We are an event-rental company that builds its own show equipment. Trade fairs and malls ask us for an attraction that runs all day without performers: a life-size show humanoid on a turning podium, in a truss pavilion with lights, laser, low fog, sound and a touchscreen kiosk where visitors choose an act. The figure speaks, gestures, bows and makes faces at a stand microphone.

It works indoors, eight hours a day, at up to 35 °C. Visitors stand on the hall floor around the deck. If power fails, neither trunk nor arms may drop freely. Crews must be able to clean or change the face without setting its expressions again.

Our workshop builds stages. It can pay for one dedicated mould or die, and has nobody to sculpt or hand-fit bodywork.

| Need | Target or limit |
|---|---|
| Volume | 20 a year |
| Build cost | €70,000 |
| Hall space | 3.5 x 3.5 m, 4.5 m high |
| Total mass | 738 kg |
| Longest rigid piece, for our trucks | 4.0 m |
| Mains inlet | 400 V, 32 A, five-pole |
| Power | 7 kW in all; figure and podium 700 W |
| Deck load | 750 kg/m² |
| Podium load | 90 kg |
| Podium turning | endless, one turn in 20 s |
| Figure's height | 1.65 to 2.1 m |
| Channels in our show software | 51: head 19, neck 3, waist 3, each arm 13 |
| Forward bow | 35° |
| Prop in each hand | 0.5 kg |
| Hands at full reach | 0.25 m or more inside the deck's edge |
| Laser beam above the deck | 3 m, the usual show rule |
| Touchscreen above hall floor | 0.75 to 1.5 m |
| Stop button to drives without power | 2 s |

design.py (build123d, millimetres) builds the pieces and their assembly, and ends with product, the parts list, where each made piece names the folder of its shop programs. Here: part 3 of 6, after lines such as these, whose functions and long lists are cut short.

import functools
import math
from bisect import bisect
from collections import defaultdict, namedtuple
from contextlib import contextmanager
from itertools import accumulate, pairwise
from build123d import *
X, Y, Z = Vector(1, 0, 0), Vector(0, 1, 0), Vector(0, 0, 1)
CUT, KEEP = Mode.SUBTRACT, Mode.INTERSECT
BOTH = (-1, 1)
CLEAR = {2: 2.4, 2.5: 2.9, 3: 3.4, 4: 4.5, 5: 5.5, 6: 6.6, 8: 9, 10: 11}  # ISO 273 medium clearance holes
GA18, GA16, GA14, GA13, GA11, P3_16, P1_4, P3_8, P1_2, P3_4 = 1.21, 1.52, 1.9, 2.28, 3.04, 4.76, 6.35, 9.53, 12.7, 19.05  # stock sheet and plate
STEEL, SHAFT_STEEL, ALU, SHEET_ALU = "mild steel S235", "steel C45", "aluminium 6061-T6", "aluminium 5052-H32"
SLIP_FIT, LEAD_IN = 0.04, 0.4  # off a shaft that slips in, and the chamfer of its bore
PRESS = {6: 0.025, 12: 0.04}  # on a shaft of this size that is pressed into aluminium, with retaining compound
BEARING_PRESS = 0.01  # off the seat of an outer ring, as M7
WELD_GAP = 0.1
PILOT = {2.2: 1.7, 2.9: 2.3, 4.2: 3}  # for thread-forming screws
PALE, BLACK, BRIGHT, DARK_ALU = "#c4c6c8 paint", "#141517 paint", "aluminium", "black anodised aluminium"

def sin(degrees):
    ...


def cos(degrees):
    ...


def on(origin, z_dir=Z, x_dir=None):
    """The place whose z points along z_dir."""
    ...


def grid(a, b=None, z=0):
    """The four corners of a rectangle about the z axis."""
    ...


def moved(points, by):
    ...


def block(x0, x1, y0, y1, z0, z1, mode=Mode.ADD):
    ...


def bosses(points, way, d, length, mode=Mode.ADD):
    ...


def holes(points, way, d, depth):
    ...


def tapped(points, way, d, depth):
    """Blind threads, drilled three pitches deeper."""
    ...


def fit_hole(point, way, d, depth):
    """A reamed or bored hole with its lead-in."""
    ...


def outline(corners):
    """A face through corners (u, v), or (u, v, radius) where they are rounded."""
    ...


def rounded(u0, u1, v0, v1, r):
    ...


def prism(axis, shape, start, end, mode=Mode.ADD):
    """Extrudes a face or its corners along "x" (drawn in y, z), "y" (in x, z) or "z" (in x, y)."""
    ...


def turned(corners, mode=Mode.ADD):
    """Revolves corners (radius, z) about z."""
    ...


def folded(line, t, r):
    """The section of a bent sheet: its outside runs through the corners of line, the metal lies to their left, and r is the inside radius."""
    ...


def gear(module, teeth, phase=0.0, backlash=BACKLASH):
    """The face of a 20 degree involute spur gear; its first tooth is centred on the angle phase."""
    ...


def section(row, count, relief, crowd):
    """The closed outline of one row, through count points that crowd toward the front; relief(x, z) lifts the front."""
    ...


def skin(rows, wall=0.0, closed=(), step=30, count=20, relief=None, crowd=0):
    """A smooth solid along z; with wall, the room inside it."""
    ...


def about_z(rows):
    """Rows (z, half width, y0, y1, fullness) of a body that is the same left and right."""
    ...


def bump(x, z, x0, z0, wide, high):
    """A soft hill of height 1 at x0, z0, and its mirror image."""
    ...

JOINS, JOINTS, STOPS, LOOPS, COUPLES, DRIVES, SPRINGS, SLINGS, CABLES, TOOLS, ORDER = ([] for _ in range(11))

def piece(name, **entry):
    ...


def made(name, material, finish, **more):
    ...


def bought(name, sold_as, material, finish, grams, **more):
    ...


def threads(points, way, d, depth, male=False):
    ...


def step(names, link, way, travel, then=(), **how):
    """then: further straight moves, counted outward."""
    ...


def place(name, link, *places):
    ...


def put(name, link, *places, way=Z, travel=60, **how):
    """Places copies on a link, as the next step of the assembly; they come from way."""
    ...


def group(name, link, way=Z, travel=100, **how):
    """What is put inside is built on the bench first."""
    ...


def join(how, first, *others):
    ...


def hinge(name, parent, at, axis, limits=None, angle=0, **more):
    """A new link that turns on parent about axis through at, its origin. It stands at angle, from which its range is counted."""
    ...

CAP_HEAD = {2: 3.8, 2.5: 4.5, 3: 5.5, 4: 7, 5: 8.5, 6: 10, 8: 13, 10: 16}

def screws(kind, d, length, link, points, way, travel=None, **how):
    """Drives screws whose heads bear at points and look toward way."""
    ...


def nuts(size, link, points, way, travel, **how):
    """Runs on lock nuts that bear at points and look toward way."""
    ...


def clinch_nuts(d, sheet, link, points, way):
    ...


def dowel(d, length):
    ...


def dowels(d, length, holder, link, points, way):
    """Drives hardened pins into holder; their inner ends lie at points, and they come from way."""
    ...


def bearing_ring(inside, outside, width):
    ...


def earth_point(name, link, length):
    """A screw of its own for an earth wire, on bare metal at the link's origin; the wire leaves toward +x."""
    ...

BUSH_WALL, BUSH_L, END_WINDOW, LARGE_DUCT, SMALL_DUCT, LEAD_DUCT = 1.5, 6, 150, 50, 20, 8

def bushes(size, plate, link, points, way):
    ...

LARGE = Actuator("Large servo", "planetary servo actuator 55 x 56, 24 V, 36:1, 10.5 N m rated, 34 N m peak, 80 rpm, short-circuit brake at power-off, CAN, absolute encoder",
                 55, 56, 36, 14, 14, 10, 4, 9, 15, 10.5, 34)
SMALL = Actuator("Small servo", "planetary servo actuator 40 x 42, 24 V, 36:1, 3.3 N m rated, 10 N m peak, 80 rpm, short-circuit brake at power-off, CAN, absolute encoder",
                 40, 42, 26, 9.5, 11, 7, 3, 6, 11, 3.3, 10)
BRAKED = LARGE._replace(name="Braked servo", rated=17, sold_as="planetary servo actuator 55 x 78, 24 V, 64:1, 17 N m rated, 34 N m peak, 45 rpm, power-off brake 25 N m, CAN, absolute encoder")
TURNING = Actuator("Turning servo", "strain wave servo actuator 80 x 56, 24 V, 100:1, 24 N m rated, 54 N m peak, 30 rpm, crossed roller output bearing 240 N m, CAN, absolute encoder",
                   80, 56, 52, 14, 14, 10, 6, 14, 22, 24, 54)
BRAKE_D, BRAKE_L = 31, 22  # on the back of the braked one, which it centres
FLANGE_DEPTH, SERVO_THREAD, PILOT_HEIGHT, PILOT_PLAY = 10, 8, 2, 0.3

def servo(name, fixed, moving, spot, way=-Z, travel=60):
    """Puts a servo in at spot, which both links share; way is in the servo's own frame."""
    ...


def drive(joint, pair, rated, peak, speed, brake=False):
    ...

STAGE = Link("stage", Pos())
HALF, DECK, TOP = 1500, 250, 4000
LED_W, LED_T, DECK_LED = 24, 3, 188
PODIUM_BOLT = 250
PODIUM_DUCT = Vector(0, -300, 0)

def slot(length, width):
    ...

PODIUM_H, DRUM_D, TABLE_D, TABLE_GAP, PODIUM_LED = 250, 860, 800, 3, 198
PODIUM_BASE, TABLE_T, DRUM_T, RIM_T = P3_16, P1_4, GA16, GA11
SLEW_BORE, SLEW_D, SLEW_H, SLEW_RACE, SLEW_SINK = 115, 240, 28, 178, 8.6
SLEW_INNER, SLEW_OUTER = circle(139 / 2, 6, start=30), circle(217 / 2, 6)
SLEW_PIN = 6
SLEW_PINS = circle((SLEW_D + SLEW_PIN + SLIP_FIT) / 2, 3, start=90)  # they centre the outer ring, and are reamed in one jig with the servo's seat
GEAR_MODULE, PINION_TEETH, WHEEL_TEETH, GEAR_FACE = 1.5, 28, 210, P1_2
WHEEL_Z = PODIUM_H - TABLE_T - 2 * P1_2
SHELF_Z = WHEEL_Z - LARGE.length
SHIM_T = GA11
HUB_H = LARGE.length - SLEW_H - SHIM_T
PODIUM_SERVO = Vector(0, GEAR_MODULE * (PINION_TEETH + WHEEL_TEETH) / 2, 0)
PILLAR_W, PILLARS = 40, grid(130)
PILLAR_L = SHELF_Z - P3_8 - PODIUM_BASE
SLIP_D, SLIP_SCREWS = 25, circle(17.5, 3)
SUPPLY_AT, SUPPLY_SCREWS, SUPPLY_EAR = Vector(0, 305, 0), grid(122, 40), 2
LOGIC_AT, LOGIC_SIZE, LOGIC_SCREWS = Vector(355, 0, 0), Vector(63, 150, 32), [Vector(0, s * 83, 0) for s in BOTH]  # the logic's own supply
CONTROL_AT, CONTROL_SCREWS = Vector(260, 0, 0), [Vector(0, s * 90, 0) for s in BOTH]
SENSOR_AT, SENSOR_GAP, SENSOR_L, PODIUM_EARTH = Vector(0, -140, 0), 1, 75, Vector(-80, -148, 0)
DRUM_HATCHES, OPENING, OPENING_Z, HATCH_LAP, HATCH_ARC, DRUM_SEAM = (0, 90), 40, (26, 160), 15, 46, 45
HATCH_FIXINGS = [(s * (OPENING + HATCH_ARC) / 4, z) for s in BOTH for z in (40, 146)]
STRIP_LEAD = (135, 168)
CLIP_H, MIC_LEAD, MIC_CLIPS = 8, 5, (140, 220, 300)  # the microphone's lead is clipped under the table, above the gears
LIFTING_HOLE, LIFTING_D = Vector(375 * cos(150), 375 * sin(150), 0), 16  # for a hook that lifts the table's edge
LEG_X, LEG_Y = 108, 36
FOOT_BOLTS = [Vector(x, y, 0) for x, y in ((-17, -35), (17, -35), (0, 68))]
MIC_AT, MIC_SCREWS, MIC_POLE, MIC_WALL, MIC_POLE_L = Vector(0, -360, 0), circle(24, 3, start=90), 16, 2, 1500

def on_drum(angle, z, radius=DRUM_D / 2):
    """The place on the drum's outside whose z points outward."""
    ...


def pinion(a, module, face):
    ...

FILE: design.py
def build_podium():
    podium = STAGE.at(Pos(0, 0, DECK))
    table = hinge("podium", podium, (0, 0, 0), Z)
    shelf, wall = podium.at(Pos(0, 0, SHELF_Z)), podium.at(Pos(0, 0, PODIUM_BASE))
    fixings = [wall.at(on_drum(middle + angle, z)) for middle in DRUM_HATCHES for angle, z in HATCH_FIXINGS]
    with group("podium", podium, travel=300):
        base = put("Podium base", podium)
        pillars = put("Podium pillar", podium, *[Pos(p + Z * (PODIUM_BASE + PILLAR_L / 2)) * Rot(0, 90, 0) for p in PILLARS])
        join("weld", base, *pillars)
        plate = put("Podium shelf", shelf, Pos(0, 0, -P3_8))
        join("weld", plate, *pillars)
        with group("drum", podium, travel=PODIUM_H):
            drum = put("Podium drum", wall)
            for spot in fixings:
                clinch_nuts(4, drum, spot, [-Z * DRUM_T], -Z)
        join("weld", drum, base, put("Podium rim", podium, Pos(0, 0, PODIUM_H - RIM_T)))
        bushes("Large", base, podium, [PODIUM_DUCT + Z * PODIUM_BASE], Z)
        bushes("Lead", drum, wall.at(on_drum(*STRIP_LEAD)), [-Z * DRUM_T], -Z)
        dowels(SLEW_PIN, 20, plate, shelf, moved(SLEW_PINS, -Z * P3_8), Z)
        put("Power supply", podium, Pos(SUPPLY_AT + Z * PODIUM_BASE), travel=PODIUM_H)
        screws("Cap", 4, 6, podium, moved(SUPPLY_SCREWS, SUPPLY_AT + Z * (PODIUM_BASE + SUPPLY_EAR)), Z)
        put("Logic supply", podium, Pos(LOGIC_AT + Z * PODIUM_BASE), travel=PODIUM_H)
        screws("Cap", 4, 6, podium, moved(LOGIC_SCREWS, LOGIC_AT + Z * (PODIUM_BASE + SUPPLY_EAR)), Z)
        put("Drive contactor", podium, Pos(CONTROL_AT + Z * PODIUM_BASE), travel=PODIUM_H)
        screws("Cap", 4, 8, podium, moved(CONTROL_SCREWS, CONTROL_AT + Z * (PODIUM_BASE + 4)), Z)
        put("Slip ring", shelf)
        screws("Cap", 4, 10, shelf, moved(SLIP_SCREWS, Z * 3), Z)
        put("Home sensor", podium, Pos(SENSOR_AT + Z * (WHEEL_Z - SENSOR_GAP)), travel=80)
        nuts("ISO4035 M12x1", shelf, [SENSOR_AT], Z, 70)
        nuts("ISO4035 M12x1", shelf, [SENSOR_AT - Z * P3_8], -Z, 20, then=[Y * 90, -Z * SHELF_Z])
        earth_point("podium", shelf.at(on(PODIUM_EARTH, Z, -Y)), 10)
        put("Bearing shim", shelf)
        step(place("Slewing bearing outer", shelf, Pos(0, 0, SHIM_T)) + place("Slewing bearing inner", table, Pos(0, 0, SHELF_Z + SHIM_T)), podium, Z, 90)
        screws("Cap", 8, 35, shelf, moved(SLEW_OUTER, Z * (SHIM_T + SLEW_H - SLEW_SINK)), Z)
        rotor = hinge("podium pinion", podium, PODIUM_SERVO + Z * WHEEL_Z, Z)
        pair = servo(LARGE.name, podium.at(Pos(PODIUM_SERVO + Z * WHEEL_Z)), rotor, Pos(), Z, 90)
        screws("Cap", 4, 16, shelf, moved(grid(LARGE.back), PODIUM_SERVO - Z * P3_8), -Z, SHELF_Z + 20)
        small = put("Large pinion", rotor)
        screws("Button", 4, 20, rotor, grid(LARGE.out, z=GEAR_FACE), Z)
        put("Podium hub", table, Pos(0, 0, WHEEL_Z - HUB_H))
        wheel = put("Podium wheel", table, Pos(0, 0, WHEEL_Z))
        put("Table spacer", table, Pos(0, 0, WHEEL_Z + P1_2))
    screws("Cap", 8, 20, podium, grid(PODIUM_BOLT, z=PODIUM_BASE), Z)
    with group("turntable", table):
        under = table.at(Pos(0, 0, PODIUM_H - TABLE_T))
        disc = put("Turntable", under)
        join("glue", disc, *put("Cable clip", under, *[Pos(0, -r) for r in MIC_CLIPS], way=-Z))
        join("press", disc, put("Hole plug", under, Pos(LIFTING_HOLE + Z * TABLE_T), travel=10))
    screws("Countersunk", 8, 75, table, moved(SLEW_INNER, Z * PODIUM_H), Z)
    for middle in DRUM_HATCHES:
        put("Podium hatch", wall.at(Rot(0, 0, middle)), way=X)
    for spot in fixings:
        screws("Button", 4, 6, spot, [Z * DRUM_T], Z)
    join("glue", put("Podium light strip", podium, Pos(0, 0, PODIUM_LED - LED_W / 2), travel=0, in_place="wound"), drum)
    ratio = WHEEL_TEETH / PINION_TEETH
    COUPLES.append({"follows": rotor.name, "drive": table.name, "ratio": -ratio, "between": [small, wheel]})
    drive(table, pair, 0.9 * ratio * LARGE.rated, 0.9 * ratio * LARGE.peak, 18)
    return table.at(Pos(0, 0, PODIUM_H))


def build_microphone(top):
    stand = top.at(Pos(MIC_AT))
    with group("microphone stand", stand):
        foot, pole = put("Microphone foot", stand), put("Microphone pole", stand)
        join("weld", foot, pole)
    screws("Button", 5, 12, stand, moved(MIC_SCREWS, Z * P1_4), Z)
    join("clamp", put("Microphone", stand, Pos(0, 0, MIC_POLE_L)), pole)


# ================================================================ legs and pelvis: x is the figure's left, z counts from its soles

WALL, BOSS_D, WELL_D, SEAT, SEAM = 2.5, 11, 7.5, 4, 0.4  # printed shells; a screw's head bears on SEAT of plastic
FAR = 400
SPINE_Y, WAIST_Z, NECK_Z = 15, 1120, 1598
POST_W, POST_D, POST_WALL, FLANGE_T = 40, 30, 4, P3_8
POST_FRONT, POST_BACK = LEG_Y - POST_D / 2, LEG_Y + POST_D / 2
PELVIS_TOP = 927
POST_L = PELVIS_TOP - P3_8 - FLANGE_T
ANKLE, KNEE = 111, 562
FOOT_SCREW, SHIN_FRONT, SHIN_BACK, THIGH_BACK, THIGH_SCREW = 80, (140, 315, 470), (180, 510), (603, 838), 26
THIGH_SCREWS = [Vector(LEG_X + s * THIGH_SCREW, LEG_Y, z) for s in BOTH for z in THIGH_BACK]
DIAGONAL = Rot(45, 0, 0)  # shins and thighs are drawn as they lie in the printer, from corner to corner
FOOT = [(0, 66, 152, -112, 98, 3), (30, 67, 151, -96, 96, 3), (52, 70, 148, -62, 92, 2.8), (80, 74, 144, -22, 89, 2.6), (ANKLE - 1, 76, 142, 2, 88, 2.4)]
SHIN = [(ANKLE + 1, 76, 142, 5, 88, 2.4), (170, 76, 142, 5, 86, 2.4), (265, 75, 146, 0, 88, 2.3), (335, 71, 157, -8, 97, 2.2),
        (400, 66, 162, -16, 100, 2.2), (490, 63, 158, -28, 82, 2.2), (KNEE - 2, 57, 158, -44, 68, 2.4)]
THIGH = [(KNEE + 2, 55, 160, -48, 68, 2.4), (605, 51, 163, -53, 71, 2.4), (660, 41, 168, -62, 77, 2.3), (740, 25, 174, -72, 87, 2.3),
         (838, 9, 179, -78, 98, 2.3), (890, 4, 178, -78, 103, 2.3), (982, 14, 168, -70, 100, 2.3)]
THIGH_TOP = [(-5, 887), (45, 887, 60), (150, 970), (190, 970), (190, 1000), (-5, 1000)]  # cut away, seen from the front
PELVIS = about_z([(908, 150, -72, 102, 2.2), (950, 164, -86, 118, 2.3), (985, 166, -92, 123, 2.4), (1020, 159, -93, 123, 2.4), (1059, 150, -91, 121, 2.4)])
PELVIS_ARCH = [(38, 890), (38, 908), (84, 1004, 45), (136, 1000, 25), (154, 972), (200, 972), (200, 890)]
PELVIS_SEAMS, HIP_WELL = [Vector(s * 145, SPINE_Y, 1024) for s in BOTH], 14
BAND_SCREWS = {side: [Vector(x, SPINE_Y + side * 96, z) for x, z in ((-43, 1024), (0, 1041), (43, 1024))] for side in BOTH}  # they hold the waist band
PLATE_Y0, PLATE_Y1, PLATE_NOSE, PLATE_HALF, FLAP_SCREW = -16, 58, -26, 134, 12
PLATE_MID = Vector(0, (PLATE_Y0 + PLATE_Y1) / 2, PELVIS_TOP - P3_8 / 2)
HIP = [(897, 52, 140, -54, 54, 2.6), (925, 44, 150, -68, 68, 2.6), (955, 46, 152, -72, 72, 2.5), (982, 60, 144, -58, 58, 2.4), (997, 84, 124, -26, 26, 2.2)]
HIP_SCREWS = [Vector(72, s * 26, PELVIS_TOP) for s in BOTH]


@made("Leg post", STEEL, BLACK)
def make_leg_post():
    with BuildPart() as post:
        prism("z", rounded(-POST_W / 2, POST_W / 2, -POST_D / 2, POST_D / 2, 2 * POST_WALL), 0, POST_L)
        prism("z", rounded(POST_WALL - POST_W / 2, POST_W / 2 - POST_WALL, POST_WALL - POST_D / 2, POST_D / 2 - POST_WALL, POST_WALL), 0, POST_L, CUT)
        holes([(0, -POST_D / 2, z - FLANGE_T) for z in (FOOT_SCREW, *SHIN_FRONT)], Y, 4, POST_WALL)
        holes([(0, POST_D / 2, z - FLANGE_T) for z in (*SHIN_BACK, *THIGH_BACK)], -Y, 4, POST_WALL)
    return post.part


@made("Foot flange", STEEL, BLACK)
def make_foot_flange():
    with BuildPart() as flange:
        prism("z", [(-30, -75, 20), (30, -75, 20), (30, 60, 10), (14, 82, 10), (-14, 82, 10), (-30, 60, 10)], 0, FLANGE_T)
        holes(FOOT_BOLTS, Z, CLEAR[6], FLANGE_T)
        holes([(0, LEG_Y, 0)], Z, SMALL_DUCT, FLANGE_T)
    return flange.part


@made("Pelvis plate", STEEL, BLACK)
def make_pelvis_plate():
    with BuildPart() as plate:
        prism("z", rounded(-PLATE_HALF, PLATE_HALF, PLATE_Y0, PLATE_Y1, 6), -P3_8, 0)
        prism("z", [(-36, PLATE_Y0), (-22, PLATE_NOSE, 6), (22, PLATE_NOSE, 6), (36, PLATE_Y0)], -P3_8, 0)
        holes([(s * LEG_X, LEG_Y, 0) for s in BOTH], -Z, SMALL_DUCT, P3_8)
        holes(moved(grid(TURNING.back), Y * SPINE_Y), -Z, CLEAR[TURNING.screw], P3_8)
        holes([Y * SPINE_Y], -Z, TURNING.spigot + PILOT_PLAY, P3_8)
        holes([(s * p.X, PLATE_MID.Y + p.Y, 0) for p in HIP_SCREWS for s in BOTH], -Z, 4, P3_8)
        tapped([(0, PLATE_NOSE, -P3_8 / 2)], Y, 4, 10)
        tapped([(0, PLATE_Y1, -P3_8 / 2)], -Y, 4, 10)
    return plate.part


def wells(points, way, d):
    """Screw holes through bosses that end at points: the heads lie SEAT toward way, at the foot of a well."""
    holes(points, way, CLEAR.get(d, d + 0.5), SEAT)
    holes(moved(points, way * SEAT), way, WELL_D + (d > 3), FAR)


def half(whole, y, side, lying=Pos()):
    """What lies in front of (side -1) or behind (side 1) the parting plane at y."""
    with BuildPart() as shell:
        add(whole.moved(lying))
        with Locations(lying * Pos(0, y + side * FAR / 2, 2 * FAR)):
            Box(2 * FAR, FAR, 6 * FAR, mode=KEEP)
    return shell.part


def mirrored(part):
    return mirror(part, Plane.YZ)


def on_post(front, back):
    """Bosses, cut from a leg shell's room, that bear on the post's front and back at these heights."""
    for heights, y, way in ((front, POST_FRONT, -Y), (back, POST_BACK, Y)):
        if heights:
            bosses([(LEG_X, y, z) for z in heights], way, 14, FAR, CUT)


def post_wells(front, back):
    for heights, y, way in ((front, POST_FRONT, -Y), (back, POST_BACK, Y)):
        if heights:
            wells([(LEG_X, y, z) for z in heights], way, 4)


@made("Left foot", "PA12", PALE)
def make_left_foot():
    with BuildPart() as room:
        add(skin(FOOT, WALL, step=18))
        on_post([FOOT_SCREW], [])
    with BuildPart() as foot:
        add(skin(FOOT, step=18))
        add(room.part, mode=CUT)
        post_wells([FOOT_SCREW], [])
        prism("y", [(LEG_X - 34, -1), (LEG_X + 36, -1), (LEG_X + 36, 30, 22), (LEG_X - 34, 30, 22)], -FAR, -35, CUT)  # the arch over the toes
        prism("x", [(-32, -1), (75, -1), (75, ANKLE), (14, ANKLE)], 0, LEG_X - 10, CUT)  # the open inner side
    return foot.part


@made("Right foot", "PA12", PALE)
def make_right_foot():
    return mirrored(make_left_foot())


@functools.cache
def shin():
    with BuildPart() as room:
        add(skin(SHIN, WALL))
        on_post(SHIN_FRONT, SHIN_BACK)
    with BuildPart() as shell:
        add(skin(SHIN))
        add(room.part, mode=CUT)
        post_wells(SHIN_FRONT, SHIN_BACK)
    return shell.part


@functools.cache
def thigh():
    with BuildPart() as room:
        add(skin(THIGH, WALL))
        on_post([], THIGH_BACK)
        bosses(moved(THIGH_SCREWS, -Y * FAR / 2), Y, BOSS_D, FAR, CUT)
    with BuildPart() as shell:
        add(skin(THIGH))
        add(room.part, mode=CUT)
        prism("y", THIGH_TOP, -FAR, FAR, CUT)
        post_wells([], THIGH_BACK)
        wells(THIGH_SCREWS, -Y, 2.9)
        holes(THIGH_SCREWS, Y, PILOT[2.9], 12)
    return shell.part


@made("Left shin front", "PA12", PALE)
def make_left_shin_front():
    return half(shin(), LEG_Y, -1, DIAGONAL)


@made("Left shin back", "PA12", PALE)
def make_left_shin_back():
    return half(shin(), LEG_Y, 1, DIAGONAL)


@made("Right shin front", "PA12", PALE)
def make_right_shin_front():
    return mirrored(make_left_shin_front())


@made("Right shin back", "PA12", PALE)
def make_right_shin_back():
    return mirrored(make_left_shin_back())


@made("Left thigh front", "PA12", PALE)
def make_left_thigh_front():
    return half(thigh(), LEG_Y, -1, DIAGONAL)


@made("Left thigh back", "PA12", PALE)
def make_left_thigh_back():
    return half(thigh(), LEG_Y, 1, DIAGONAL)


@made("Right thigh front", "PA12", PALE)
def make_right_thigh_front():
    return mirrored(make_left_thigh_front())


@made("Right thigh back", "PA12", PALE)
def make_right_thigh_back():
    return mirrored(make_left_thigh_back())


@made("Hip insert", "PA12", BLACK)
def make_hip_insert():
    with BuildPart() as room:
        add(skin(HIP, WALL, ("top",), step=12))
        bosses(HIP_SCREWS, Z, 14, FAR, CUT)
    with BuildPart() as hip:
        add(skin(HIP, step=12))
        add(room.part, mode=CUT)
        wells(HIP_SCREWS, Z, 4)
        prism("x", rounded(PLATE_Y0 - PLATE_MID.Y - 1, PLATE_Y1 - PLATE_MID.Y + 1, 880, PELVIS_TOP, 0), 0, PLATE_HALF + 1, CUT)
        block(0, LEG_X, LEG_Y - PLATE_MID.Y - 13, LEG_Y - PLATE_MID.Y + 13, PELVIS_TOP, PELVIS_TOP + 2, CUT)  # passes the harness's bush
        holes([(LEG_X, 0, 970)], Z, 16, 40)  # the harness leaves here
    return hip.part


@functools.cache
def pelvis():
    flap = [(Vector(0, PLATE_NOSE, PLATE_MID.Z), -Y), (Vector(0, PLATE_Y1, PLATE_MID.Z), Y)]
    with BuildPart() as room:
        add(skin(PELVIS, WALL, count=28))
        bosses(moved(PELVIS_SEAMS, -Y * FAR / 2), Y, HIP_WELL + 4, FAR, CUT)
        for p in PELVIS_SEAMS:
            block(p.X, math.copysign(180, p.X), p.Y - 14, p.Y + 14, p.Z - 3, p.Z + 3, CUT)
        for p, way in flap:
            bosses([p], way, 14, FAR, CUT)
        for side, points in BAND_SCREWS.items():
            bosses(points, Y * side, BOSS_D, FAR, CUT)
    with BuildPart() as shell:
        add(skin(PELVIS, count=28))
        add(room.part, mode=CUT)
        for s in BOTH:
            prism("y", [(s * c[0], *c[1:]) for c in PELVIS_ARCH], -FAR, FAR, CUT)
        wells(PELVIS_SEAMS, -Y, 2.9)
        holes(moved(PELVIS_SEAMS, -Y * SEAT), -Y, HIP_WELL, FAR)
        holes(PELVIS_SEAMS, Y, PILOT[2.9], 12)
        for side, points in BAND_SCREWS.items():
            wells(points, Y * side, 2.9)
        for p, way in flap:
            wells([p], way, 4)
    return shell.part


@made("Pelvis front", "PA12", PALE)
def make_pelvis_front():
    return half(pelvis(), SPINE_Y, -1)


@made("Pelvis back", "PA12", PALE)
def make_pelvis_back():
    return half(pelvis(), SPINE_Y, 1)


def sided(s):
    return "Left" if s > 0 else "Right"


def build_legs(soles):
    with group("leg frame", soles):
        flanges = put("Foot flange", soles, *[Pos(s * LEG_X, 0) for s in BOTH])
        posts = put("Leg post", soles, *[Pos(s * LEG_X, LEG_Y, FLANGE_T) for s in BOTH])
        plate = put("Pelvis plate", soles, Pos(0, 0, PELVIS_TOP))
        join("weld", plate, *posts)
        for flange, post in zip(flanges, posts):
            join("weld", flange, post)
        bushes("Small", plate, soles, [(LEG_X, LEG_Y, PELVIS_TOP)], Z)
    screws("Cap", 6, 16, soles, [p + Vector(s * LEG_X, 0, FLANGE_T) for p in FOOT_BOLTS for s in BOTH], Z)


def cover_legs(soles):
    for s in BOTH:
        front, back = (lambda heights, y=y: [(s * LEG_X, y, z) for z in heights] for y in (POST_FRONT - SEAT, POST_BACK + SEAT))
        put(f"{sided(s)} foot", soles, travel=20, then=[X * s * 90])
        put("Hip insert", soles, Pos(0, PLATE_MID.Y) * Rot(0, 0, 90 - 90 * s), way=X * s, travel=130)
        screws("Cap", 4, 10, soles, [(s * p.X, PLATE_MID.Y + p.Y, p.Z + SEAT) for p in HIP_SCREWS], Z, 80, then=[X * s * 120])
        for limb in ("shin", "thigh"):
            put(f"{sided(s)} {limb} back", soles, DIAGONAL.inverse(), way=Y, travel=100)
            put(f"{sided(s)} {limb} front", soles, DIAGONAL.inverse(), way=-Y, travel=130)
        screws("Cap", 4, 8, soles, back((*SHIN_BACK, *THIGH_BACK)), Y)
        screws("Cap", 4, 8, soles, front((FOOT_SCREW, *SHIN_FRONT)), -Y)
        screws("Tapping", 2.9, 13, soles, [(s * p.X, p.Y - SEAT, p.Z) for p in THIGH_SCREWS], -Y)


def cover_pelvis(soles):
    for side, half_name, y in ((1, "back", PLATE_Y1), (-1, "front", PLATE_NOSE)):
        with group(f"pelvis {half_name}", soles, Y * side, 130):
            shell, band = put(f"Pelvis {half_name}", soles), put(f"Waist band {half_name}", soles)
            join("glue", shell, band)  # all along the rim, against the gaiter's pull
            screws("Tapping", 2.9, 13, soles, moved(BAND_SCREWS[side], Y * side * SEAT), Y * side)
            if side < 0:
                join("glue", band, put("Waist light", soles, Pos(WAIST_LIGHT), way=-Y))
        screws("Cap", 4, FLAP_SCREW, soles, [Vector(0, y + side * SEAT, PLATE_MID.Z)], Y * side)
    screws("Tapping", 2.9, 13, soles, moved(PELVIS_SEAMS, -Y * SEAT), -Y)


# ================================================================ waist and neck: two forks on a cross yoke, in two sizes
# A fork has its axis along x through the origin and its base toward -z. Its servo's pinion runs on a sector that is screwed to the yoke.

class Gimbal(namedtuple("Gimbal", "name pinion turner servo module teeth face gap cheek wide base screw screw_at pin pin_at bolt bolt_at tall bearing journal outside width seat collar")):
    centres = property(lambda g: g.module * (PINION_TEETH + g.teeth) / 2)
    depth = property(lambda g: g.centres + g.servo.d / 2 + 3 + g.base)  # from the axis to the base's underside
    yoke = property(lambda g: g.servo.length - g.gap)  # half the yoke's width
    ends = property(lambda g: grid(g.gap, g.screw_at, g.base / 2))  # screws hold each cheek to the base,
    pins = property(lambda g: grid(g.gap, g.pin_at, g.base / 2))  # and two dowels, reamed through both, locate it and carry the drive's moment
    spigot = property(lambda g: BRAKE_D if g.servo is BRAKED else g.servo.spigot)


WAIST = Gimbal("Waist", "Large pinion", TURNING, BRAKED, GEAR_MODULE, 98, GEAR_FACE, 38, 10, 56, 12, 5, 10.5, 6, 21, 6, 26, 35, 6000, 10, 26, 8, 12, 14)
NECK = Gimbal("Neck", "Small pinion", SMALL, SMALL, 1, 70, P1_4, 26, 6, 29, 8, 3, 5, 4, 10.5, 3, 13, 18, 695, 5, 13, 4, 6, 7)
INNER_RING = {6000: 15.1, 695: 7.6}
SECTOR_ANGLE, STUB_DEPTH, YOKE_R, SEAT_WALL = 50, 11, 3, 5
DOWEL_D, DOWEL_L, DOWEL_AT, DOWEL_IN = 5, 20, 15.5, 9  # each waist sector is pinned to the yoke
# Each spring stands upright between a stub and a peg, so far out that the other fork's cheek swings clear of its coils
SPRING_Y, SPRING_D, SPRING_WIRE, SPRING_COILS, SPRING_TENSION, PEG_D, GROOVE = 75, 16, 1.4, 49, 4, 6, 1.5
SPRING_FREE = round((SPRING_COILS + 1) * SPRING_WIRE, 1)  # close-wound, with SPRING_TENSION newtons wound in
CHEST_BOLTS, NECK_COVER_SCREWS, HEAD_SCREWS = grid(22, 21), [Vector(s * 21, 0, 0) for s in BOTH], (-12, 12)


def cheek(g):
    nose, foot = g.outside / 2 + SEAT_WALL, g.wide / 2
    with BuildPart() as plate:
        prism("z", [(-foot, -g.depth, 1), (foot, -g.depth, 1), (foot, g.servo.back + 5 - g.centres, 10), (nose, -nose, 10), (nose, nose, nose - 0.5),
                    (-nose, nose, nose - 0.5), (-nose, -nose, 10), (-foot, g.servo.back + 5 - g.centres, 10)], 0, g.cheek)
        fit_hole(Z * g.cheek, -Z, g.outside - BEARING_PRESS, g.width)
        holes([(0, 0, 0)], Z, g.outside - 4, g.cheek)
        fit_hole(Z * g.cheek - Y * g.centres, -Z, g.spigot, g.cheek)
        holes(moved(grid(g.servo.back), -Y * g.centres), Z, CLEAR[g.servo.screw], g.cheek)
        holes([(p.Y, p.Z - g.depth, 0) for p in g.ends[:2]], Z, CLEAR[g.screw], g.cheek)
        holes([(p.Y, p.Z - g.depth, 0) for p in g.pins[:2]], Z, g.pin, g.cheek)
    return plate.part


def fork_base(g):
    a = g.turner
    block(-g.gap, g.gap, -g.wide / 2, g.wide / 2, 0, g.base)
    fit_hole((0, 0, 0), Z, a.pilot, g.base)
    holes(grid(a.out), Z, CLEAR[a.screw], g.base)
    holes(grid(a.out, z=g.base), -Z, CAP_HEAD[a.screw] + 0.5, a.screw)
    for p in g.ends:
        tapped([p], -X * math.copysign(1, p.X), g.screw, 2 * g.screw + 1)
    for p in g.pins:
        fit_hole(p, -X * math.copysign(1, p.X), g.pin, g.cheek + 2)


def yoke(g):
    with BuildPart() as cross:
        prism("z", rounded(-g.yoke, g.yoke, -g.yoke, g.yoke, YOKE_R), -g.tall, g.tall)
        for way in (X, Y):
            for s in BOTH:
                fit_hole(way * s * g.yoke, -way * s, g.seat, g.yoke)
            tapped([way * g.yoke + Z * s * g.bolt_at for s in BOTH], -way, g.bolt, 9)
        if g is WAIST:
            for way, z in ((X, -DOWEL_AT), (Y, DOWEL_AT)):
                holes([way * g.yoke + Z * z], -way, DOWEL_D, DOWEL_IN + 3)
    return cross.part


def sector_outline(g):
    hub, reach = g.collar / 2 + g.bolt - 1, g.module * g.teeth
    fan = 360 / g.teeth * (round(SECTOR_ANGLE * g.teeth / 360 - 0.5) + 0.5)  # it ends in a gap between two teeth
    neck = hub / math.tan(math.radians(fan))
    return outline([(-reach * sin(fan), -reach * cos(fan)), (0, -2 * reach), (reach * sin(fan), -reach * cos(fan)), (hub, -neck, 6), (hub, g.tall, hub - 1),
                    (-hub, g.tall, hub - 1), (-hub, -neck, 6)])


def sector(g):
    with BuildPart() as wheel:
        prism("z", gear(g.module, g.teeth, -90), 0, g.face)
        prism("z", sector_outline(g), 0, g.face, KEEP)
        fit_hole((0, 0, 0), Z, g.collar, g.face)
        holes([Y * s * g.bolt_at for s in BOTH], Z, CLEAR[g.bolt], g.face)
        if g is WAIST:
            holes([-Y * DOWEL_AT], Z, DOWEL_D, g.face)
    return wheel.part


def stub(g, tail):
    """Its seat is pressed into the yoke, which lies below z = 0."""
    seat, collar, journal, shoulder = (g.seat + PRESS[g.seat]) / 2, (g.collar - SLIP_FIT) / 2, g.journal / 2, g.gap - g.yoke
    with BuildPart() as axle:
        turned([(0, -STUB_DEPTH), (seat - 0.5, -STUB_DEPTH), (seat, 0.5 - STUB_DEPTH), (seat, 0), (collar, 0), (collar, shoulder), (journal, shoulder), *tail])
    return axle.part


def spring_groove(r, z):
    return [(r, z - 2), (r - GROOVE, z - 2), (r - GROOVE, z + 2), (r, z + 2), (r, z + 3.5), (r - 0.5, z + 4), (0, z + 4)]


@made("Waist cheek", ALU, BRIGHT)
def make_waist_cheek():
    return cheek(WAIST)


@made("Neck cheek", ALU, BRIGHT)
def make_neck_cheek():
    return cheek(NECK)


@made("Waist fork base", ALU, BRIGHT)
def make_waist_fork_base():
    with BuildPart() as base:
        fork_base(WAIST)
        holes(CHEST_BOLTS, Z, 5, WAIST.base)
        for s in BOTH:
            fit_hole((0, s * WAIST.wide / 2, WAIST.base / 2), -Y * s, PEG_D, WAIST.wide / 2)
    return base.part


@made("Neck fork base", ALU, BRIGHT)
def make_neck_fork_base():
    with BuildPart() as base:
        fork_base(NECK)
        holes(NECK_COVER_SCREWS, Z, 3, NECK.base)
        for s in BOTH:
            tapped([(x, s * NECK.wide / 2, NECK.base / 2) for x in HEAD_SCREWS], -Y * s, 3, 5)
    return base.part


@made("Waist yoke", ALU, BRIGHT)
def make_waist_yoke():
    return yoke(WAIST)


@made("Neck yoke", ALU, BRIGHT)
def make_neck_yoke():
    return yoke(NECK)


@made("Waist sector", SHAFT_STEEL, "blackened steel")
def make_waist_sector():
    return sector(WAIST)


@made("Neck sector", SHAFT_STEEL, "blackened steel")
def make_neck_sector():
    return sector(NECK)


@made("Small pinion", SHAFT_STEEL, "blackened steel")
def make_small_pinion():
    return pinion(SMALL, NECK.module, NECK.face)


@made("Waist stub", SHAFT_STEEL, "steel")
def make_waist_stub():
    return stub(WAIST, spring_groove(WAIST.journal / 2, SPRING_Y - WAIST.yoke))


@made("Neck stub", SHAFT_STEEL, "steel")
def make_neck_stub():
    r, end = NECK.journal / 2, NECK.gap - NECK.yoke + NECK.width + 1
    return stub(NECK, [(r, end - 0.5), (r - 0.5, end), (0, end)])

@made("Spring peg", SHAFT_STEEL, "steel")
def make_spring_peg():
    r = (PEG_D + PRESS[PEG_D]) / 2
    with BuildPart() as peg:
        turned([(0, -12), (r - 0.5, -12), (r, -11.5), (r, 0), (4, 0), *spring_groove(4, SPRING_Y - WAIST.wide / 2)])
    return peg.part


SPRING_ENDS = Vector(0, SPRING_Y, 0), Vector(0, SPRING_Y, WAIST.base / 2 - WAIST.depth)
SPRING_HOOK = 6  # from an anchor's axis to the first coil
SPRING_L = round((SPRING_ENDS[1] - SPRING_ENDS[0]).length - 2 * SPRING_HOOK, 1)


@made("Waist spring", "spring steel", "steel")
def make_waist_spring():
    return bearing_ring(SPRING_D - 2 * SPRING_WIRE, SPRING_D, SPRING_L)


@piece("Sector pin", bought=f"ISO2338 {DOWEL_D}x{DOWEL_L}", finish="steel")
def make_sector_pin():
    return dowel(DOWEL_D, DOWEL_L)


@bought("Waist bearing inner", "BEARING 6000", "bearing steel", "steel", 6)
def make_waist_bearing_inner():
    return bearing_ring(WAIST.journal, INNER_RING[6000], WAIST.width)


@bought("Waist bearing outer", "BEARING 6000", "bearing steel", "steel", 13)
def make_waist_bearing_outer():
    return bearing_ring(INNER_RING[6000] + 0.1, WAIST.outside, WAIST.width)


@bought("Neck bearing inner", "BEARING 695", "bearing steel", "steel", 0.8)
def make_neck_bearing_inner():
    return bearing_ring(NECK.journal, INNER_RING[695], NECK.width)


@bought("Neck bearing outer", "BEARING 695", "bearing steel", "steel", 1.7)
def make_neck_bearing_outer():
    return bearing_ring(INNER_RING[695] + 0.1, NECK.outside, NECK.width)


def build_gimbal(g, parent, axes, turned_by, speeds):
    """parent has its origin where the three axes cross. axes: name and range of each. Gives the three links, in parent's frame."""
    a, t, (turn_axis, pitch_axis, roll_axis) = g.servo, g.turner, axes
    turn = hinge(turn_axis[0], parent, (0, 0, 0), Z, turn_axis[1], turned_by)
    cross = hinge(pitch_axis[0], turn, (0, 0, 0), X, pitch_axis[1])
    upper = hinge(roll_axis[0], cross, (0, 0, 0), Y, roll_axis[1])
    flip = on((0, 0, 0), -Z, Y)
    forks = [(turn, cross, cross, -1), (upper.at(flip), cross.at(flip), upper, 1)]  # fork, yoke, joint, sense
    seat, bases = g.depth + t.length, {}
    drive(turn, servo(t.name, parent, turn, Pos(0, 0, -g.depth) * Rot(0, 0, 90 if g is WAIST else 0), Z), t.rated, t.peak, speeds[0])
    screws("Cap", t.screw, 16 if g is WAIST else 8, parent, grid(t.back, z=-seat - (P3_8 if g is WAIST else GA11)), -Z)

    def base(fork):
        with group(f"{fork.name} base", fork, Z if fork is turn else -Z, 20):
            name = bases[fork.name] = put(f"{g.name} fork base", fork, Pos(0, 0, -g.depth))
            for s in BOTH if g is WAIST else ():
                join("press", name, put("Spring peg", fork, on((0, s * g.wide / 2, g.base / 2 - g.depth), Y * s), way=Y * s, travel=15))

    def side(fork, s, outer):
        spot = on((s * (g.gap + g.cheek), 0, 0), -X * s, -Y * s)
        outer.append(put(f"{g.name} cheek", fork, spot, way=X * s, travel=40))

    def end_screws(fork, s):
        dowels(g.pin, 2 * g.cheek, bases[fork.name], fork, [p - Vector(s * g.cheek, 0, g.depth) for p in g.pins if p.X * s > 0], X * s)
        screws("Button", g.screw, 20 if g is WAIST else 12, fork, [p + Vector(s * g.cheek, 0, -g.depth) for p in g.ends if p.X * s > 0], X * s)

    def driven_side(fork, joint, cheeks):
        rotor = hinge(f"{joint.name} pinion", fork, (g.yoke, 0, -g.centres), X)
        shaft = on((0, 0, 0), X, Y)
        with group(f"{joint.name} drive", fork, -X, 90):
            side(fork, -1, cheeks)
            pair = servo(a.name, fork.at(Pos(g.yoke, 0, -g.centres)), rotor, shaft, Z)
            screws("Button", a.screw, g.cheek + 6, fork.at(Pos(-g.gap - g.cheek, 0, -g.centres) * shaft), grid(a.back), -Z)
            wheel = put(g.pinion, rotor.at(shaft))
            screws("Cap", a.screw, 20 if g is WAIST else 12, rotor.at(shaft), grid(a.out, z=g.face), Z)
        return rotor, pair, wheel

    base(turn)
    screws("Cap", t.screw, 12 if g is WAIST else 10, turn, grid(t.out, z=g.base - t.screw - g.depth), Z)
    cheeks, sectors, rings = [[], []], [], []
    drives = [driven_side(turn, cross, cheeks[0])]
    end_screws(turn, -1)
    with group(f"{g.name} yoke", turn, X, 60):
        body = put(f"{g.name} yoke", cross)
        for fork, held, _, _ in forks:
            stubs = [put(f"{g.name} stub", held, on(X * s * g.yoke, X * s), way=X * s, travel=15) for s in BOTH]
            join("press", body, *stubs)
            if g is WAIST:
                join("press", body, put("Sector pin", held, on((g.yoke - DOWEL_IN, 0, -DOWEL_AT), X), way=X, travel=15))
            sectors.append(put(f"{g.name} sector", held, on(X * g.yoke, X, Y), way=X))
            screws("Cap", g.bolt, 20 if g is WAIST else 12, held, [(g.yoke + g.face, 0, s * g.bolt_at) for s in BOTH], X)
            for s, axle in zip(BOTH, stubs):
                spot = on(X * s * g.gap, X * s)
                pair = place(f"{g.name} bearing inner", held, spot) + place(f"{g.name} bearing outer", fork, spot)
                step(pair, held, X * s, 30)
                join("press", axle, pair[0])
                rings.append(pair[1])
    side(turn, 1, cheeks[0])
    end_screws(turn, 1)
    drives.append(driven_side(forks[1][0], upper, cheeks[1]))
    side(forks[1][0], 1, cheeks[1])
    base(forks[1][0])
    for s in BOTH:
        end_screws(forks[1][0], s)
    for plate, ring in zip(cheeks[0] + cheeks[1], rings):
        join("press", plate, ring)
    ratio = g.teeth / PINION_TEETH
    for (fork, held, joint, sense), (rotor, pair, wheel), fan in zip(forks, drives, sectors):
        COUPLES.append({"follows": rotor.name, "drive": joint.name, "ratio": sense * ratio, "between": [wheel, fan]})
        drive(joint, pair, 0.95 * ratio * a.rated, 0.95 * ratio * a.peak, speeds[1], a is BRAKED)
    for fork, _, _, _ in forks if g is WAIST else ():
        for s in BOTH:  # each spring hangs on a stub of the other fork's axis
            top, low = (Vector(0, s * p.Y, p.Z) for p in SPRING_ENDS)
            way = (low - top).normalized()
            spring = put("Waist spring", fork, on(top + way * SPRING_HOOK, way), way=Y * s, travel=30)
            SPRINGS.append({"copy": spring, "from": [cross.name, fork.point(top + way * SPRING_HOOK)], "to": [fork.name, fork.point(low - way * SPRING_HOOK)]})
    return turn, cross, upper


# ================================================================ the chest, in the figure's frame

SHOULDER, SWING_REACH = Vector(214, 25, 1478), 52
BEND_R = 4
BOX_FLOOR, BOX_HALF, BOX_Y0, BOX_Y1 = WAIST_Z + WAIST.depth, SHOULDER.X - SWING_REACH - LARGE.length, -15, 54
WEB_Y, WEB_HALF, NECK_SHELF, NECK_SHELF_HALF = 45, BOX_HALF - GA11 - WELD_GAP, NECK_Z - NECK.depth - SMALL.length, 20
WEB_BACK, FLOOR_T, BOX_TOP, SHELF_FRONT, CHEST_BRACE_H = WEB_Y + GA11, P1_4, SHOULDER.Z + 22, SPINE_Y - 22, 60
CHEST_WALL, CHEST_PARTING = 3, WEB_Y + GA11 / 2
CHEST = about_z([(1250, 126, -86, 110, 2.4), (1310, 141, -96, 117, 2.5), (1378, 160, -101, 124, 2.6), (1425, 167, -101, 126, 2.7), (1478, 167, -90, 118, 2.8),
                 (1510, 163, -72, 105, 2.8), (1530, 150, -56, 92, 2.6), (1550, 108, -47, 82, 2.3), (1569, 72, -44, 77, 2.1), (1583, 59, -44, 74, 2)])
SHOULDER_ARCH, SHOULDER_ARCH_SPAN = (135.4, 148, 45, 57), (50, 141)  # a band over each shoulder: its edges and radii, and its ends in degrees from the back
CHEST_ARCH = [(-76, 1240), (-76, 1250), (-36, 1285, 25), (36, 1285, 25), (76, 1250), (76, 1240)]
ARMHOLE = [(136, 1398, 10), (136, 1486, 20), (125, 1508, 20), (125, 1600), (190, 1600), (190, 1398)]
PECTORAL_LINE = [(-190, 1392), (-140, 1392, 40), (-78, 1371, 130), (0, 1381, 20), (78, 1371, 130), (140, 1392, 40), (190, 1392)]
BIB = [(-135, 1600), (-135, 1507), (-58, 1503, 90), (0, 1476, 8), (58, 1503, 90), (135, 1507), (135, 1600)]
BELLY = about_z([(PELVIS[-1][0], 143, -84, 114, 2.4), (1133, 129, -83, 108, 2.4), (1190, 119, -82, 104, 2.4), (1250, 117, -79, 103, 2.4), (1305, 129, -86, 108, 2.4)])
# The belly is a gaiter of four-way stretch knit, bonded below to a band on the pelvis and above to a hoop in the chest
# It shuts in the waist's gears, stretches by 40% in a full bow, and leaves 40 mm between the hard edges at any angles.
KNIT_T, BAND_LEDGE, BAND_HEM, HOOP_HEM = 2, 4, (1098, 1112), (1268, 1292)
CHEST_LOW, CHEST_HIGH, HOOP_SCREWS = ([Vector(s * x, WEB_Y, z) for s in BOTH] for x, z in ((92, 1312), (90, 1420), (76, 1299)))
COLLAR_SCREWS, RIB_SCREW = [Vector(s * 85, 70, 1500) for s in BOTH], Vector(0, -86.5, 1299)
AIR_HOLE, RIB_HOLES, FLANK_HOLES, SOUND_HOLES = 6, [(s * 76, 1282) for s in BOTH], [(15, 1304), (5, 1268)], [(55, 1475), (76, 1435), (42, 1410)]  # the last are for the camera's microphone
WAIST_LIGHT, CAMERA, CHEST_LIGHT = Vector(0, -74, 1085), Vector(62, -82, 1455), Vector(106, -76, 1454)
CAMERA_SCREWS = [Vector(0, 0, s * 14) for s in BOTH]
BOARD_AT, BOARD_W, BOARD_H, BOARD_T, BOARD_HOLES, STANDOFF = Vector(0, WEB_BACK, 1345), 120, 76, 1.6, grid(55, 33), 12 - GA11
BOARD_HOLE_D = 3.2
BOARD_PLUGS = {"drives in": (0, -30), "logic in": (-22, -30), "waist": (38, -22), "computer": (-40, -22), "right arm": (46, 0), "left arm": (-46, 0), "neck": (0, 30),
               "right hand": (40, 30), "front hub": (24, 30), "rear hub": (-24, 30), "left hand": (-40, 30)}
BRACE_FRONT = SHELF_FRONT - WELD_GAP - GA11
CONVERTERS = {name: Vector(x, BRACE_FRONT, BOX_TOP - CHEST_BRACE_H / 2) for name, x in (("right hand", -75), ("front hub", -25), ("rear hub", 25), ("left hand", 75))}
CONVERTER_SIZE, CONVERTER_EAR, CONVERTER_SCREWS = Vector(44, 40, 18), 2, [Vector(s * 14, s * 24, 0) for s in BOTH]
ADAPTER_AT, ADAPTER_T, ADAPTER_SCREWS = Vector(BOX_HALF - GA11, 14, 1335), 12, [X * s * 19 for s in BOTH]
COMPUTER_SCREWS = grid(30, 48)
SPEAKERS, SPEAKER_CUT, SPEAKER_SCREWS = [Vector(s * 52, WEB_BACK, 1436) for s in BOTH], 48, grid(21)
WEB_DUCTS, NECK_DUCT = [Vector(s * 80, WEB_Y, 1355) for s in BOTH], Vector(0, WEB_Y, 1440)
REAR = on((0, 0, 0), Y, -X)  # what is screwed to the web's back has its x to the figure's right and its y up


def on_web(points, at):
    return [at + (REAR * Pos(p)).position for p in points]


@made("Chest floor", SHEET_ALU, BLACK)
def make_chest_floor():
    with BuildPart() as floor:
        prism("z", rounded(GA11 - BOX_HALF, BOX_HALF - GA11, BOX_Y0, BOX_Y1, 1), BOX_FLOOR, BOX_FLOOR + FLOOR_T)
        holes([(p.Y, SPINE_Y + p.X, BOX_FLOOR) for p in CHEST_BOLTS], Z, CLEAR[5], FLOOR_T)
    return floor.part


@made("Chest side", SHEET_ALU, BLACK)
def make_chest_side():
    with BuildPart() as side:
        prism("x", [(BOX_Y0, BOX_FLOOR, 1), (BOX_Y1, BOX_FLOOR, 1), (BOX_Y1, BOX_TOP, 4), (BOX_Y0, BOX_TOP, 4)], 0, GA11)
        holes([(0, SHOULDER.Y + p.X, SHOULDER.Z + p.Y) for p in grid(LARGE.back)], X, CLEAR[4], GA11)
        holes([(0, SHOULDER.Y, SHOULDER.Z)], X, LARGE.spigot + PILOT_PLAY, GA11)
        holes([(0, ADAPTER_AT.Y + p.X, ADAPTER_AT.Z) for p in ADAPTER_SCREWS], X, CLEAR[3], GA11)
        holes([(0, 14, z) for z in (1310, 1360, 1410)], X, 34, GA11)
    return side.part


@made("Chest web", SHEET_ALU, BLACK)
def make_chest_web():
    low, corner, ear = BOX_FLOOR + FLOOR_T + WELD_GAP, NECK_SHELF - GA11 - BEND_R, NECK_SHELF_HALF + 4
    with BuildPart() as web:
        prism("y", [(6 - WEB_HALF, low), (WEB_HALF - 6, low), (WEB_HALF, low + 6), (WEB_HALF, BOX_TOP), (ear, BOX_TOP), (ear, corner - 2),
                    (-ear, corner - 2), (-ear, BOX_TOP), (-WEB_HALF, BOX_TOP), (-WEB_HALF, low + 6)], WEB_Y, WEB_BACK)
        prism("x", folded([(WEB_BACK, corner - 10), (WEB_BACK, NECK_SHELF), (SHELF_FRONT, NECK_SHELF)], GA11, BEND_R), -NECK_SHELF_HALF, NECK_SHELF_HALF)
        holes(moved(grid(SMALL.back), (0, SPINE_Y, NECK_SHELF)), -Z, CLEAR[3], GA11)
        holes([(0, SPINE_Y, NECK_SHELF)], -Z, SMALL.spigot + PILOT_PLAY, GA11)
        holes(CHEST_LOW + CHEST_HIGH + HOOP_SCREWS, Y, CLEAR[3], GA11)
        holes(on_web(COMPUTER_SCREWS, BOARD_AT), -Y, CLEAR[3], GA11)
        holes(on_web(BOARD_HOLES, BOARD_AT), -Y, 4.2, GA11)
        holes([*WEB_DUCTS, NECK_DUCT], Y, SMALL_DUCT, GA11)
        for p in SPEAKERS:
            holes([p], -Y, SPEAKER_CUT, GA11)
            holes(on_web(SPEAKER_SCREWS, p), -Y, 3, GA11)
    return web.part


@made("Chest brace", SHEET_ALU, BLACK)
def make_chest_brace():
    with BuildPart() as brace:  # closes the box between the shoulders and carries the neck's shelf
        prism("y", rounded(-WEB_HALF, WEB_HALF, BOX_TOP - CHEST_BRACE_H, BOX_TOP, 1), BRACE_FRONT, BRACE_FRONT + GA11)
        holes([at + Vector(p.X, 0, p.Y) for at in CONVERTERS.values() for p in CONVERTER_SCREWS], Y, 3, GA11)
    return brace.part


@bought("Robot computer", "fanless computer 115 x 110 x 38, 24 V, 25 W, with CAN, audio amplifier and microphone input", "aluminium", DARK_ALU, 620, threads=threads(COMPUTER_SCREWS, -Z, 3, 6))
def make_robot_computer():
    with BuildPart() as computer:
        block(-57.5, 57.5, -55, 55, -38, 0)
        for x in range(-48, 49, 12):
            block(x - 3, x + 3, -55, 55, -38, -30, CUT)  # fins
        holes(COMPUTER_SCREWS, -Z, 3, 6)
    return computer.part


@bought("Servo converter", "step-down converter 24 V to 7.4 V, 15 A, with current limit and screw terminals", "aluminium", DARK_ALU, 45)
def make_servo_converter():
    w, h = CONVERTER_SIZE.X / 2, CONVERTER_SIZE.Y / 2
    with BuildPart() as converter:
        block(-w, w, -h, h, 0, CONVERTER_SIZE.Z)
        prism("z", rounded(-w, w, -h - 8, h + 8, 2), 0, CONVERTER_EAR)
        holes(CONVERTER_SCREWS, Z, CLEAR[3], CONVERTER_EAR)
    return converter.part


@bought("Bus adapter", "USB adapter for half-duplex TTL servo buses, four isolated ports, 5 V", "ABS", "black plastic", 20, threads=threads(ADAPTER_SCREWS, Z, 3, 5))
def make_bus_adapter():
    with BuildPart() as adapter:
        prism("z", rounded(-24, 24, -12, 12, 2), 0, ADAPTER_T)
        holes(ADAPTER_SCREWS, Z, 3, 5)
    return adapter.part


@bought("Chest speaker", "full-range loudspeaker 52 x 52 x 32, 4 ohm, 25 W", "steel", "black steel", 130)
def make_chest_speaker():
    with BuildPart() as speaker:
        prism("z", rounded(-26, 26, -26, 26, 5), 0, 2)
        turned([(0, -32), (20, -32), (20, -18), (14, -18), (23.5, -3), (23.5, 0), (0, 0)])
        turned([(0, -6), (7, -9), (21, 2), (0, 2)], CUT)
        holes(SPEAKER_SCREWS, Z, CLEAR[3], 2)
    return speaker.part


@piece("Standoff", bought="STANDOFF M3x12", finish="zinc steel")
def make_standoff():
    return bearing_ring(3, 4.2, STANDOFF + GA11)  # without its clinching head


@made("Power board", "FR4", "green plastic")
def make_power_board():
    with BuildPart() as board:
        block(-BOARD_W / 2, BOARD_W / 2, -BOARD_H / 2, BOARD_H / 2, 0, BOARD_T)
        holes(BOARD_HOLES, Z, BOARD_HOLE_D, BOARD_T)
    return board.part


@bought("Camera", "USB camera 1920 x 1080, 30 frames/s, with microphone, 5 V", "PC", "black plastic", 25)
def make_camera():
    with BuildPart() as camera:
        prism("y", rounded(-12, 12, -19, 19, 3), 0, 3)
        prism("y", rounded(-12, 12, -9, 9, 2), 0, 14)
        bosses([(0, 0, 0)], -Y, 14, 9)
        holes(CAMERA_SCREWS, Y, 2.6, 3)
    return camera.part


@bought("Chest light", "RGB light bar 5 V, 2 W, smoked lens, 80 x 14", "PC", "#08090a plastic", 18)
def make_chest_light():
    with BuildPart() as light:
        prism("y", rounded(-7, 7, -40, 40, 5), -14, 0)
    return light.part


@bought("Waist light", "RGB light bar 5 V, 2 W, 110 x 16", "PC", "#19d3e6 plastic", 20)
def make_waist_light():
    with BuildPart() as light:
        prism("y", rounded(-55, 55, -8, 8, 7), -9, 0)
    return light.part


def pectorals(x, z):
    """Two plates that end in a crease below, and the collar bones over them."""
    return 5 * bump(x, z, 70, 1508 + 0.18 * abs(x), 42, 8) + 11 * bump(x, 0, 68, 0, 62, 1) * math.exp(-(max(z - 1400, 0) / 75) ** 2) / (1 + math.exp(min((1380 + 0.0014 * max(abs(x) - 45, 0) ** 2 - z) / 4, 50)))


def abdominals(x, z):
    return 4 * bump(x, z, 0, 1258, 45, 16) + 3.5 * bump(x, z, 34, 1205, 26, 18) + 3 * bump(x, z, 34, 1152, 26, 18)


def through_web(points):
    """Bosses, cut from a room, that bear on both sides of the web."""
    bosses(points, -Y, BOSS_D, FAR, CUT)
    bosses(moved(points, Y * GA11), Y, BOSS_D, FAR, CUT)


def web_screw_holes(points, way):
    near, far = (points, moved(points, Y * GA11))[::1 if way.Y < 0 else -1]
    wells(near, way, 2.9)
    holes(far, -way, PILOT[2.9], 12)


@functools.cache
def torso():
    with BuildPart() as room:
        add(skin(CHEST, CHEST_WALL, step=14, count=32))
        through_web(CHEST_LOW + CHEST_HIGH)
        bosses([RIB_SCREW], -Y, BOSS_D, FAR, CUT)
        bosses(COLLAR_SCREWS, Z, BOSS_D, FAR, CUT)
        for p in COLLAR_SCREWS:
            block(p.X - 6, p.X + 6, p.Y - 6, FAR, p.Z - 14, p.Z, CUT)
        prism("y", rounded(30, 124, 1404, 1498, 20), -FAR, CAMERA.Y, CUT)
        prism("y", rounded(95, 117, 1409, 1499, 5), -FAR, CHEST_LIGHT.Y + 3, CUT)
    with BuildPart() as shell:
        add(skin(CHEST, step=11, count=48, relief=pectorals, crowd=1))
        add(room.part, mode=CUT)
        for s in BOTH:
            holes([(s * 138, SHOULDER.Y, SHOULDER.Z)], X * s, 82, 60)
            prism("y", [(s * x, *rest) for x, *rest in ARMHOLE], -FAR, SHOULDER.Y, CUT)  # the arm's way across the chest
    return shell.part


def chest_half(side):
    add(half(torso(), CHEST_PARTING, side))
    prism("y", BIB, -FAR, FAR, CUT)
    web_screw_holes(CHEST_LOW, -Y)
    web_screw_holes(CHEST_HIGH, Y)


@made("Rib cover", "PA12", PALE)
def make_rib_cover():
    with BuildPart() as shell:
        chest_half(-1)
        prism("y", [*PECTORAL_LINE, (190, 1600), (-190, 1600)], -FAR, FAR, CUT)
        prism("y", CHEST_ARCH, -FAR, 0, CUT)
        wells([RIB_SCREW], -Y, 2.9)
        holes([(x, -60, z) for x, z in RIB_HOLES], -Y, AIR_HOLE, FAR)
        holes([(-FAR, y, z) for y, z in FLANK_HOLES], X, AIR_HOLE, 2 * FAR)
    return shell.part


@made("Chest front", "PA12", PALE)
def make_chest_front():
    with BuildPart() as shell:
        chest_half(-1)
        prism("y", [*[(c[0], c[1] + 1.5, *c[2:]) for c in PECTORAL_LINE], (190, 1200), (-190, 1200)], -FAR, FAR, CUT)
        for s in BOTH:
            block(s * BIB[-1][0], s * FAR, 0, FAR, SHOULDER.Z + 30, 1600, CUT)
        prism("y", rounded(38, 116, 1412, 1492, 36), -FAR, CAMERA.Y - 8, CUT)  # the camera's dish
        prism("y", rounded(CHEST_LIGHT.X - 7.2, CHEST_LIGHT.X + 7.2, CHEST_LIGHT.Z - 40.2, CHEST_LIGHT.Z + 40.2, 5), -FAR, CHEST_LIGHT.Y, CUT)
        holes([CHEST_LIGHT - Y], Y, 5, 6)
        holes([CAMERA], -Y, 14.6, 30)
        holes([(x, CAMERA.Y, z) for x, z in SOUND_HOLES], -Y, 5, FAR)
        holes(moved(CAMERA_SCREWS, CAMERA), -Y, PILOT[2.2], 6)
    return shell.part


@made("Chest back", "PA12", PALE)
def make_chest_back():
    (x0, x1, inner, outer), (start, end) = SHOULDER_ARCH, SHOULDER_ARCH_SPAN
    with BuildPart() as arch:
        block(x0, x1, CHEST_PARTING + SEAM, CHEST_PARTING + 14, SHOULDER.Z + inner - 3, 1600)
        add(skin(CHEST, CHEST_WALL / 2, step=14, count=32), mode=KEEP)
        revolve(Pos(0, SHOULDER.Y, SHOULDER.Z) * Rot(start, 0, 0) * outline(rounded(x0, x1, inner, outer, 2)), Axis((0, SHOULDER.Y, SHOULDER.Z), X), end - start)
    with BuildPart() as shell:
        chest_half(1)
        add([arch.part, mirrored(arch.part)])
        holes(COLLAR_SCREWS, -Z, PILOT[2.9], 12)
        holes(COLLAR_SCREWS, Z, BOSS_D + 1, 10)
        for p in SPEAKERS:
            for z in range(-16, 17, 8):
                prism("y", Pos(p.X, p.Z + z) * slot(44, 4), 80, FAR, CUT)  # for sound and air
    return shell.part


@made("Collar", "PA12", "#232426 paint")
def make_collar():
    with BuildPart() as collar:
        add(torso())
        with BuildPart(mode=Mode.PRIVATE) as bib:
            prism("y", [(c[0] - math.copysign(SEAM, c[0]) * bool(c[0]), c[1] + SEAM, *c[2:]) for c in BIB], -FAR, FAR)
            bosses(COLLAR_SCREWS, Z, BOSS_D - 1, 10)
        add(bib.part, mode=KEEP)
        wells(COLLAR_SCREWS, Z, 2.9)
    return collar.part


@functools.cache
def belly_body(depth):
    """The belly as it is seen (depth 0), or the surface that lies depth under it."""
    return skin(BELLY, depth, step=12, count=40, relief=abdominals, crowd=2)


def between(low, high, mode=KEEP):
    block(-FAR, FAR, -FAR, FAR, low, high, mode)


@functools.cache
def belly():
    with BuildPart() as gaiter:
        add(belly_body(0))
        between(BAND_HEM[0], HOOP_HEM[1])
        add(belly_body(KNIT_T), mode=CUT)
    return gaiter.part


@made("Belly front", "fabric", "black fabric")
def make_belly_front():
    return half(belly(), SPINE_Y, -1)


@made("Belly back", "fabric", "black fabric")
def make_belly_back():
    return half(belly(), SPINE_Y, 1)


@functools.cache
def waist_band():
    foot, *rim = PELVIS[-1]
    with BuildPart() as rebate:
        between(BAND_HEM[0], BAND_HEM[1] + 1, Mode.ADD)
        add(belly_body(KNIT_T), mode=CUT)
    with BuildPart() as room:
        add(belly_body(KNIT_T + WALL))
        prism("y", rounded(-59, 59, WAIST_LIGHT.Z - 11, WAIST_LIGHT.Z + 11, 8), -FAR, WAIST_LIGHT.Y + WALL, CUT)
    with BuildPart() as band:
        add(belly_body(0))
        between(foot + 1, BAND_HEM[1])
        add(rebate.part, mode=CUT)
        extrude(Face(section((foot, *rim), 28, None, 0)), BAND_LEDGE, Z)  # covers the pelvis's rim
        add(room.part, mode=CUT)
        for side, points in BAND_SCREWS.items():
            for p in points:
                block(p.X - BOSS_D / 2, p.X + BOSS_D / 2, p.Y, p.Y - side * 10, p.Z - 6, foot + BAND_LEDGE - 1)
            holes(points, -Y * side, PILOT[2.9], 10)
        prism("y", rounded(-55.2, 55.2, WAIST_LIGHT.Z - 8.2, WAIST_LIGHT.Z + 8.2, 7), -FAR, WAIST_LIGHT.Y, CUT)
        holes([WAIST_LIGHT - Y - X * 45], Y, 5, 6)
    return band.part


@made("Waist band front", "PA12", BLACK)
def make_waist_band_front():
    return half(waist_band(), SPINE_Y, -1)


@made("Waist band back", "PA12", BLACK)
def make_waist_band_back():
    return half(waist_band(), SPINE_Y, 1)


@functools.cache
def belly_hoop():
    top = BELLY[-1][0]
    with BuildPart() as room:
        add(belly_body(KNIT_T + WALL))
        through_web(HOOP_SCREWS)
    with BuildPart() as hoop:
        add(belly_body(KNIT_T))
        between(HOOP_HEM[0], top)
        add(room.part, mode=CUT)
        web_screw_holes(HOOP_SCREWS, -Y)
        bosses([RIB_SCREW], Y, BOSS_D - 1, 12)
        holes([RIB_SCREW], Y, PILOT[2.9], 12)
    return hoop.part


@made("Belly hoop front", "PA12", "black plastic")
def make_belly_hoop_front():
    return half(belly_hoop(), CHEST_PARTING, -1)


@made("Belly hoop back", "PA12", "black plastic")
def make_belly_hoop_back():
    return half(belly_hoop(), CHEST_PARTING, 1)


def build_chest(chest):
    with group("chest box", chest):
        web = put("Chest web", chest)
        join("press", web, *put("Standoff", chest.at(Pos(BOARD_AT) * REAR), *[Pos(p - Z * GA11) for p in BOARD_HOLES], way=-Z, travel=15))
        floor = put("Chest floor", chest, way=-Z)
        brace = put("Chest brace", chest, way=-Y)
        join("weld", web, floor, brace)
        for s in BOTH:
            join("weld", put("Chest side", chest, Pos(s * (BOX_HALF - GA11 / 2) - GA11 / 2, 0), way=X * s), web, floor, brace)  # TIG stitches
        bushes("Small", web, chest, moved([*WEB_DUCTS, NECK_DUCT], Y * GA11), Y)
    screws("Button", 5, 16, chest, [(p.Y, SPINE_Y + p.X, BOX_FLOOR + FLOOR_T) for p in CHEST_BOLTS], Z)


def fit_electronics(chest):
    web = chest.at(Pos(BOARD_AT) * REAR)
    put("Robot computer", web, Pos(0, 0, -GA11), way=-Z)
    screws("Button", 3, 8, web, COMPUTER_SCREWS, Z)
    adapter = chest.at(on(ADAPTER_AT, -X, Y))
    put("Bus adapter", adapter, travel=5, then=[X * -80])
    screws("Button", 3, 6, adapter, moved(ADAPTER_SCREWS, -Z * GA11), -Z)
    for at in CONVERTERS.values():
        seat = chest.at(on(at, -Y, X))
        put("Servo converter", seat)
        screws("Button", 3, 5, seat, moved(CONVERTER_SCREWS, Z * CONVERTER_EAR), Z, 25)
    put("Power board", web, Pos(0, 0, STANDOFF))
    screws("Button", 3, 6, web, moved(BOARD_HOLES, Z * (STANDOFF + BOARD_T)), Z)
    for p in SPEAKERS:
        put("Chest speaker", chest.at(Pos(p) * REAR))
        screws("Button", 3, 6, chest.at(Pos(p) * REAR), moved(SPEAKER_SCREWS, Z * 2), Z)


def cover_chest(chest):
    hoops = [put("Belly hoop back", chest, way=Y, travel=120), put("Belly hoop front", chest, way=-Y, travel=160)]
    screws("Tapping", 2.9, 16, chest, moved(HOOP_SCREWS, -Y * SEAT), -Y)
    panels = [put("Belly back", chest, way=Y, travel=140), put("Belly front", chest, way=-Y, travel=140)]
    join("sew", *panels)
    for panel, hoop, band in zip(panels, hoops, ("Waist band back-1", "Waist band front-1")):
        join("glue", panel, hoop, band)
        SLINGS.append([panel, "podium", chest.name])
    put("Chest back", chest, way=Y, travel=120)
    with group("chest front", chest, -Y, 180):
        join("glue", put("Chest front", chest), put("Chest light", chest, Pos(CHEST_LIGHT), way=-Y))
        put("Camera", chest, Pos(CAMERA), way=Y, travel=30)
        screws("Tapping", 2.2, 8, chest, moved(CAMERA_SCREWS, CAMERA + Y * 3), Y)
    put("Rib cover", chest, way=-Y, travel=180)
    screws("Tapping", 2.9, 16, chest, moved(CHEST_LOW, -Y * SEAT), -Y)
    screws("Tapping", 2.9, 13, chest, [RIB_SCREW - Y * SEAT], -Y)
    screws("Tapping", 2.9, 16, chest, moved(CHEST_HIGH, Y * (GA11 + SEAT)), Y)
    put("Collar", chest, travel=220)
    screws("Tapping", 2.9, 13, chest, moved(COLLAR_SCREWS, Z * SEAT), Z)


# ================================================================ the arms, drawn hanging, each link about its joint

UPPER_ARM, FOREARM, WRIST_GAP, PALM_L = 290, 255, 31, 78
SIDE = LARGE.length / 2  # a large servo is centred on its joint
BRACKET_T, BRACKET_R, BRACKET_HALF, DROP = P3_16, 7, 21, 41  # DROP: from a joint's centre down to the next servo's back
TWIST_FACE, FOREARM_FACE = DROP + LARGE.length, DROP + SMALL.length
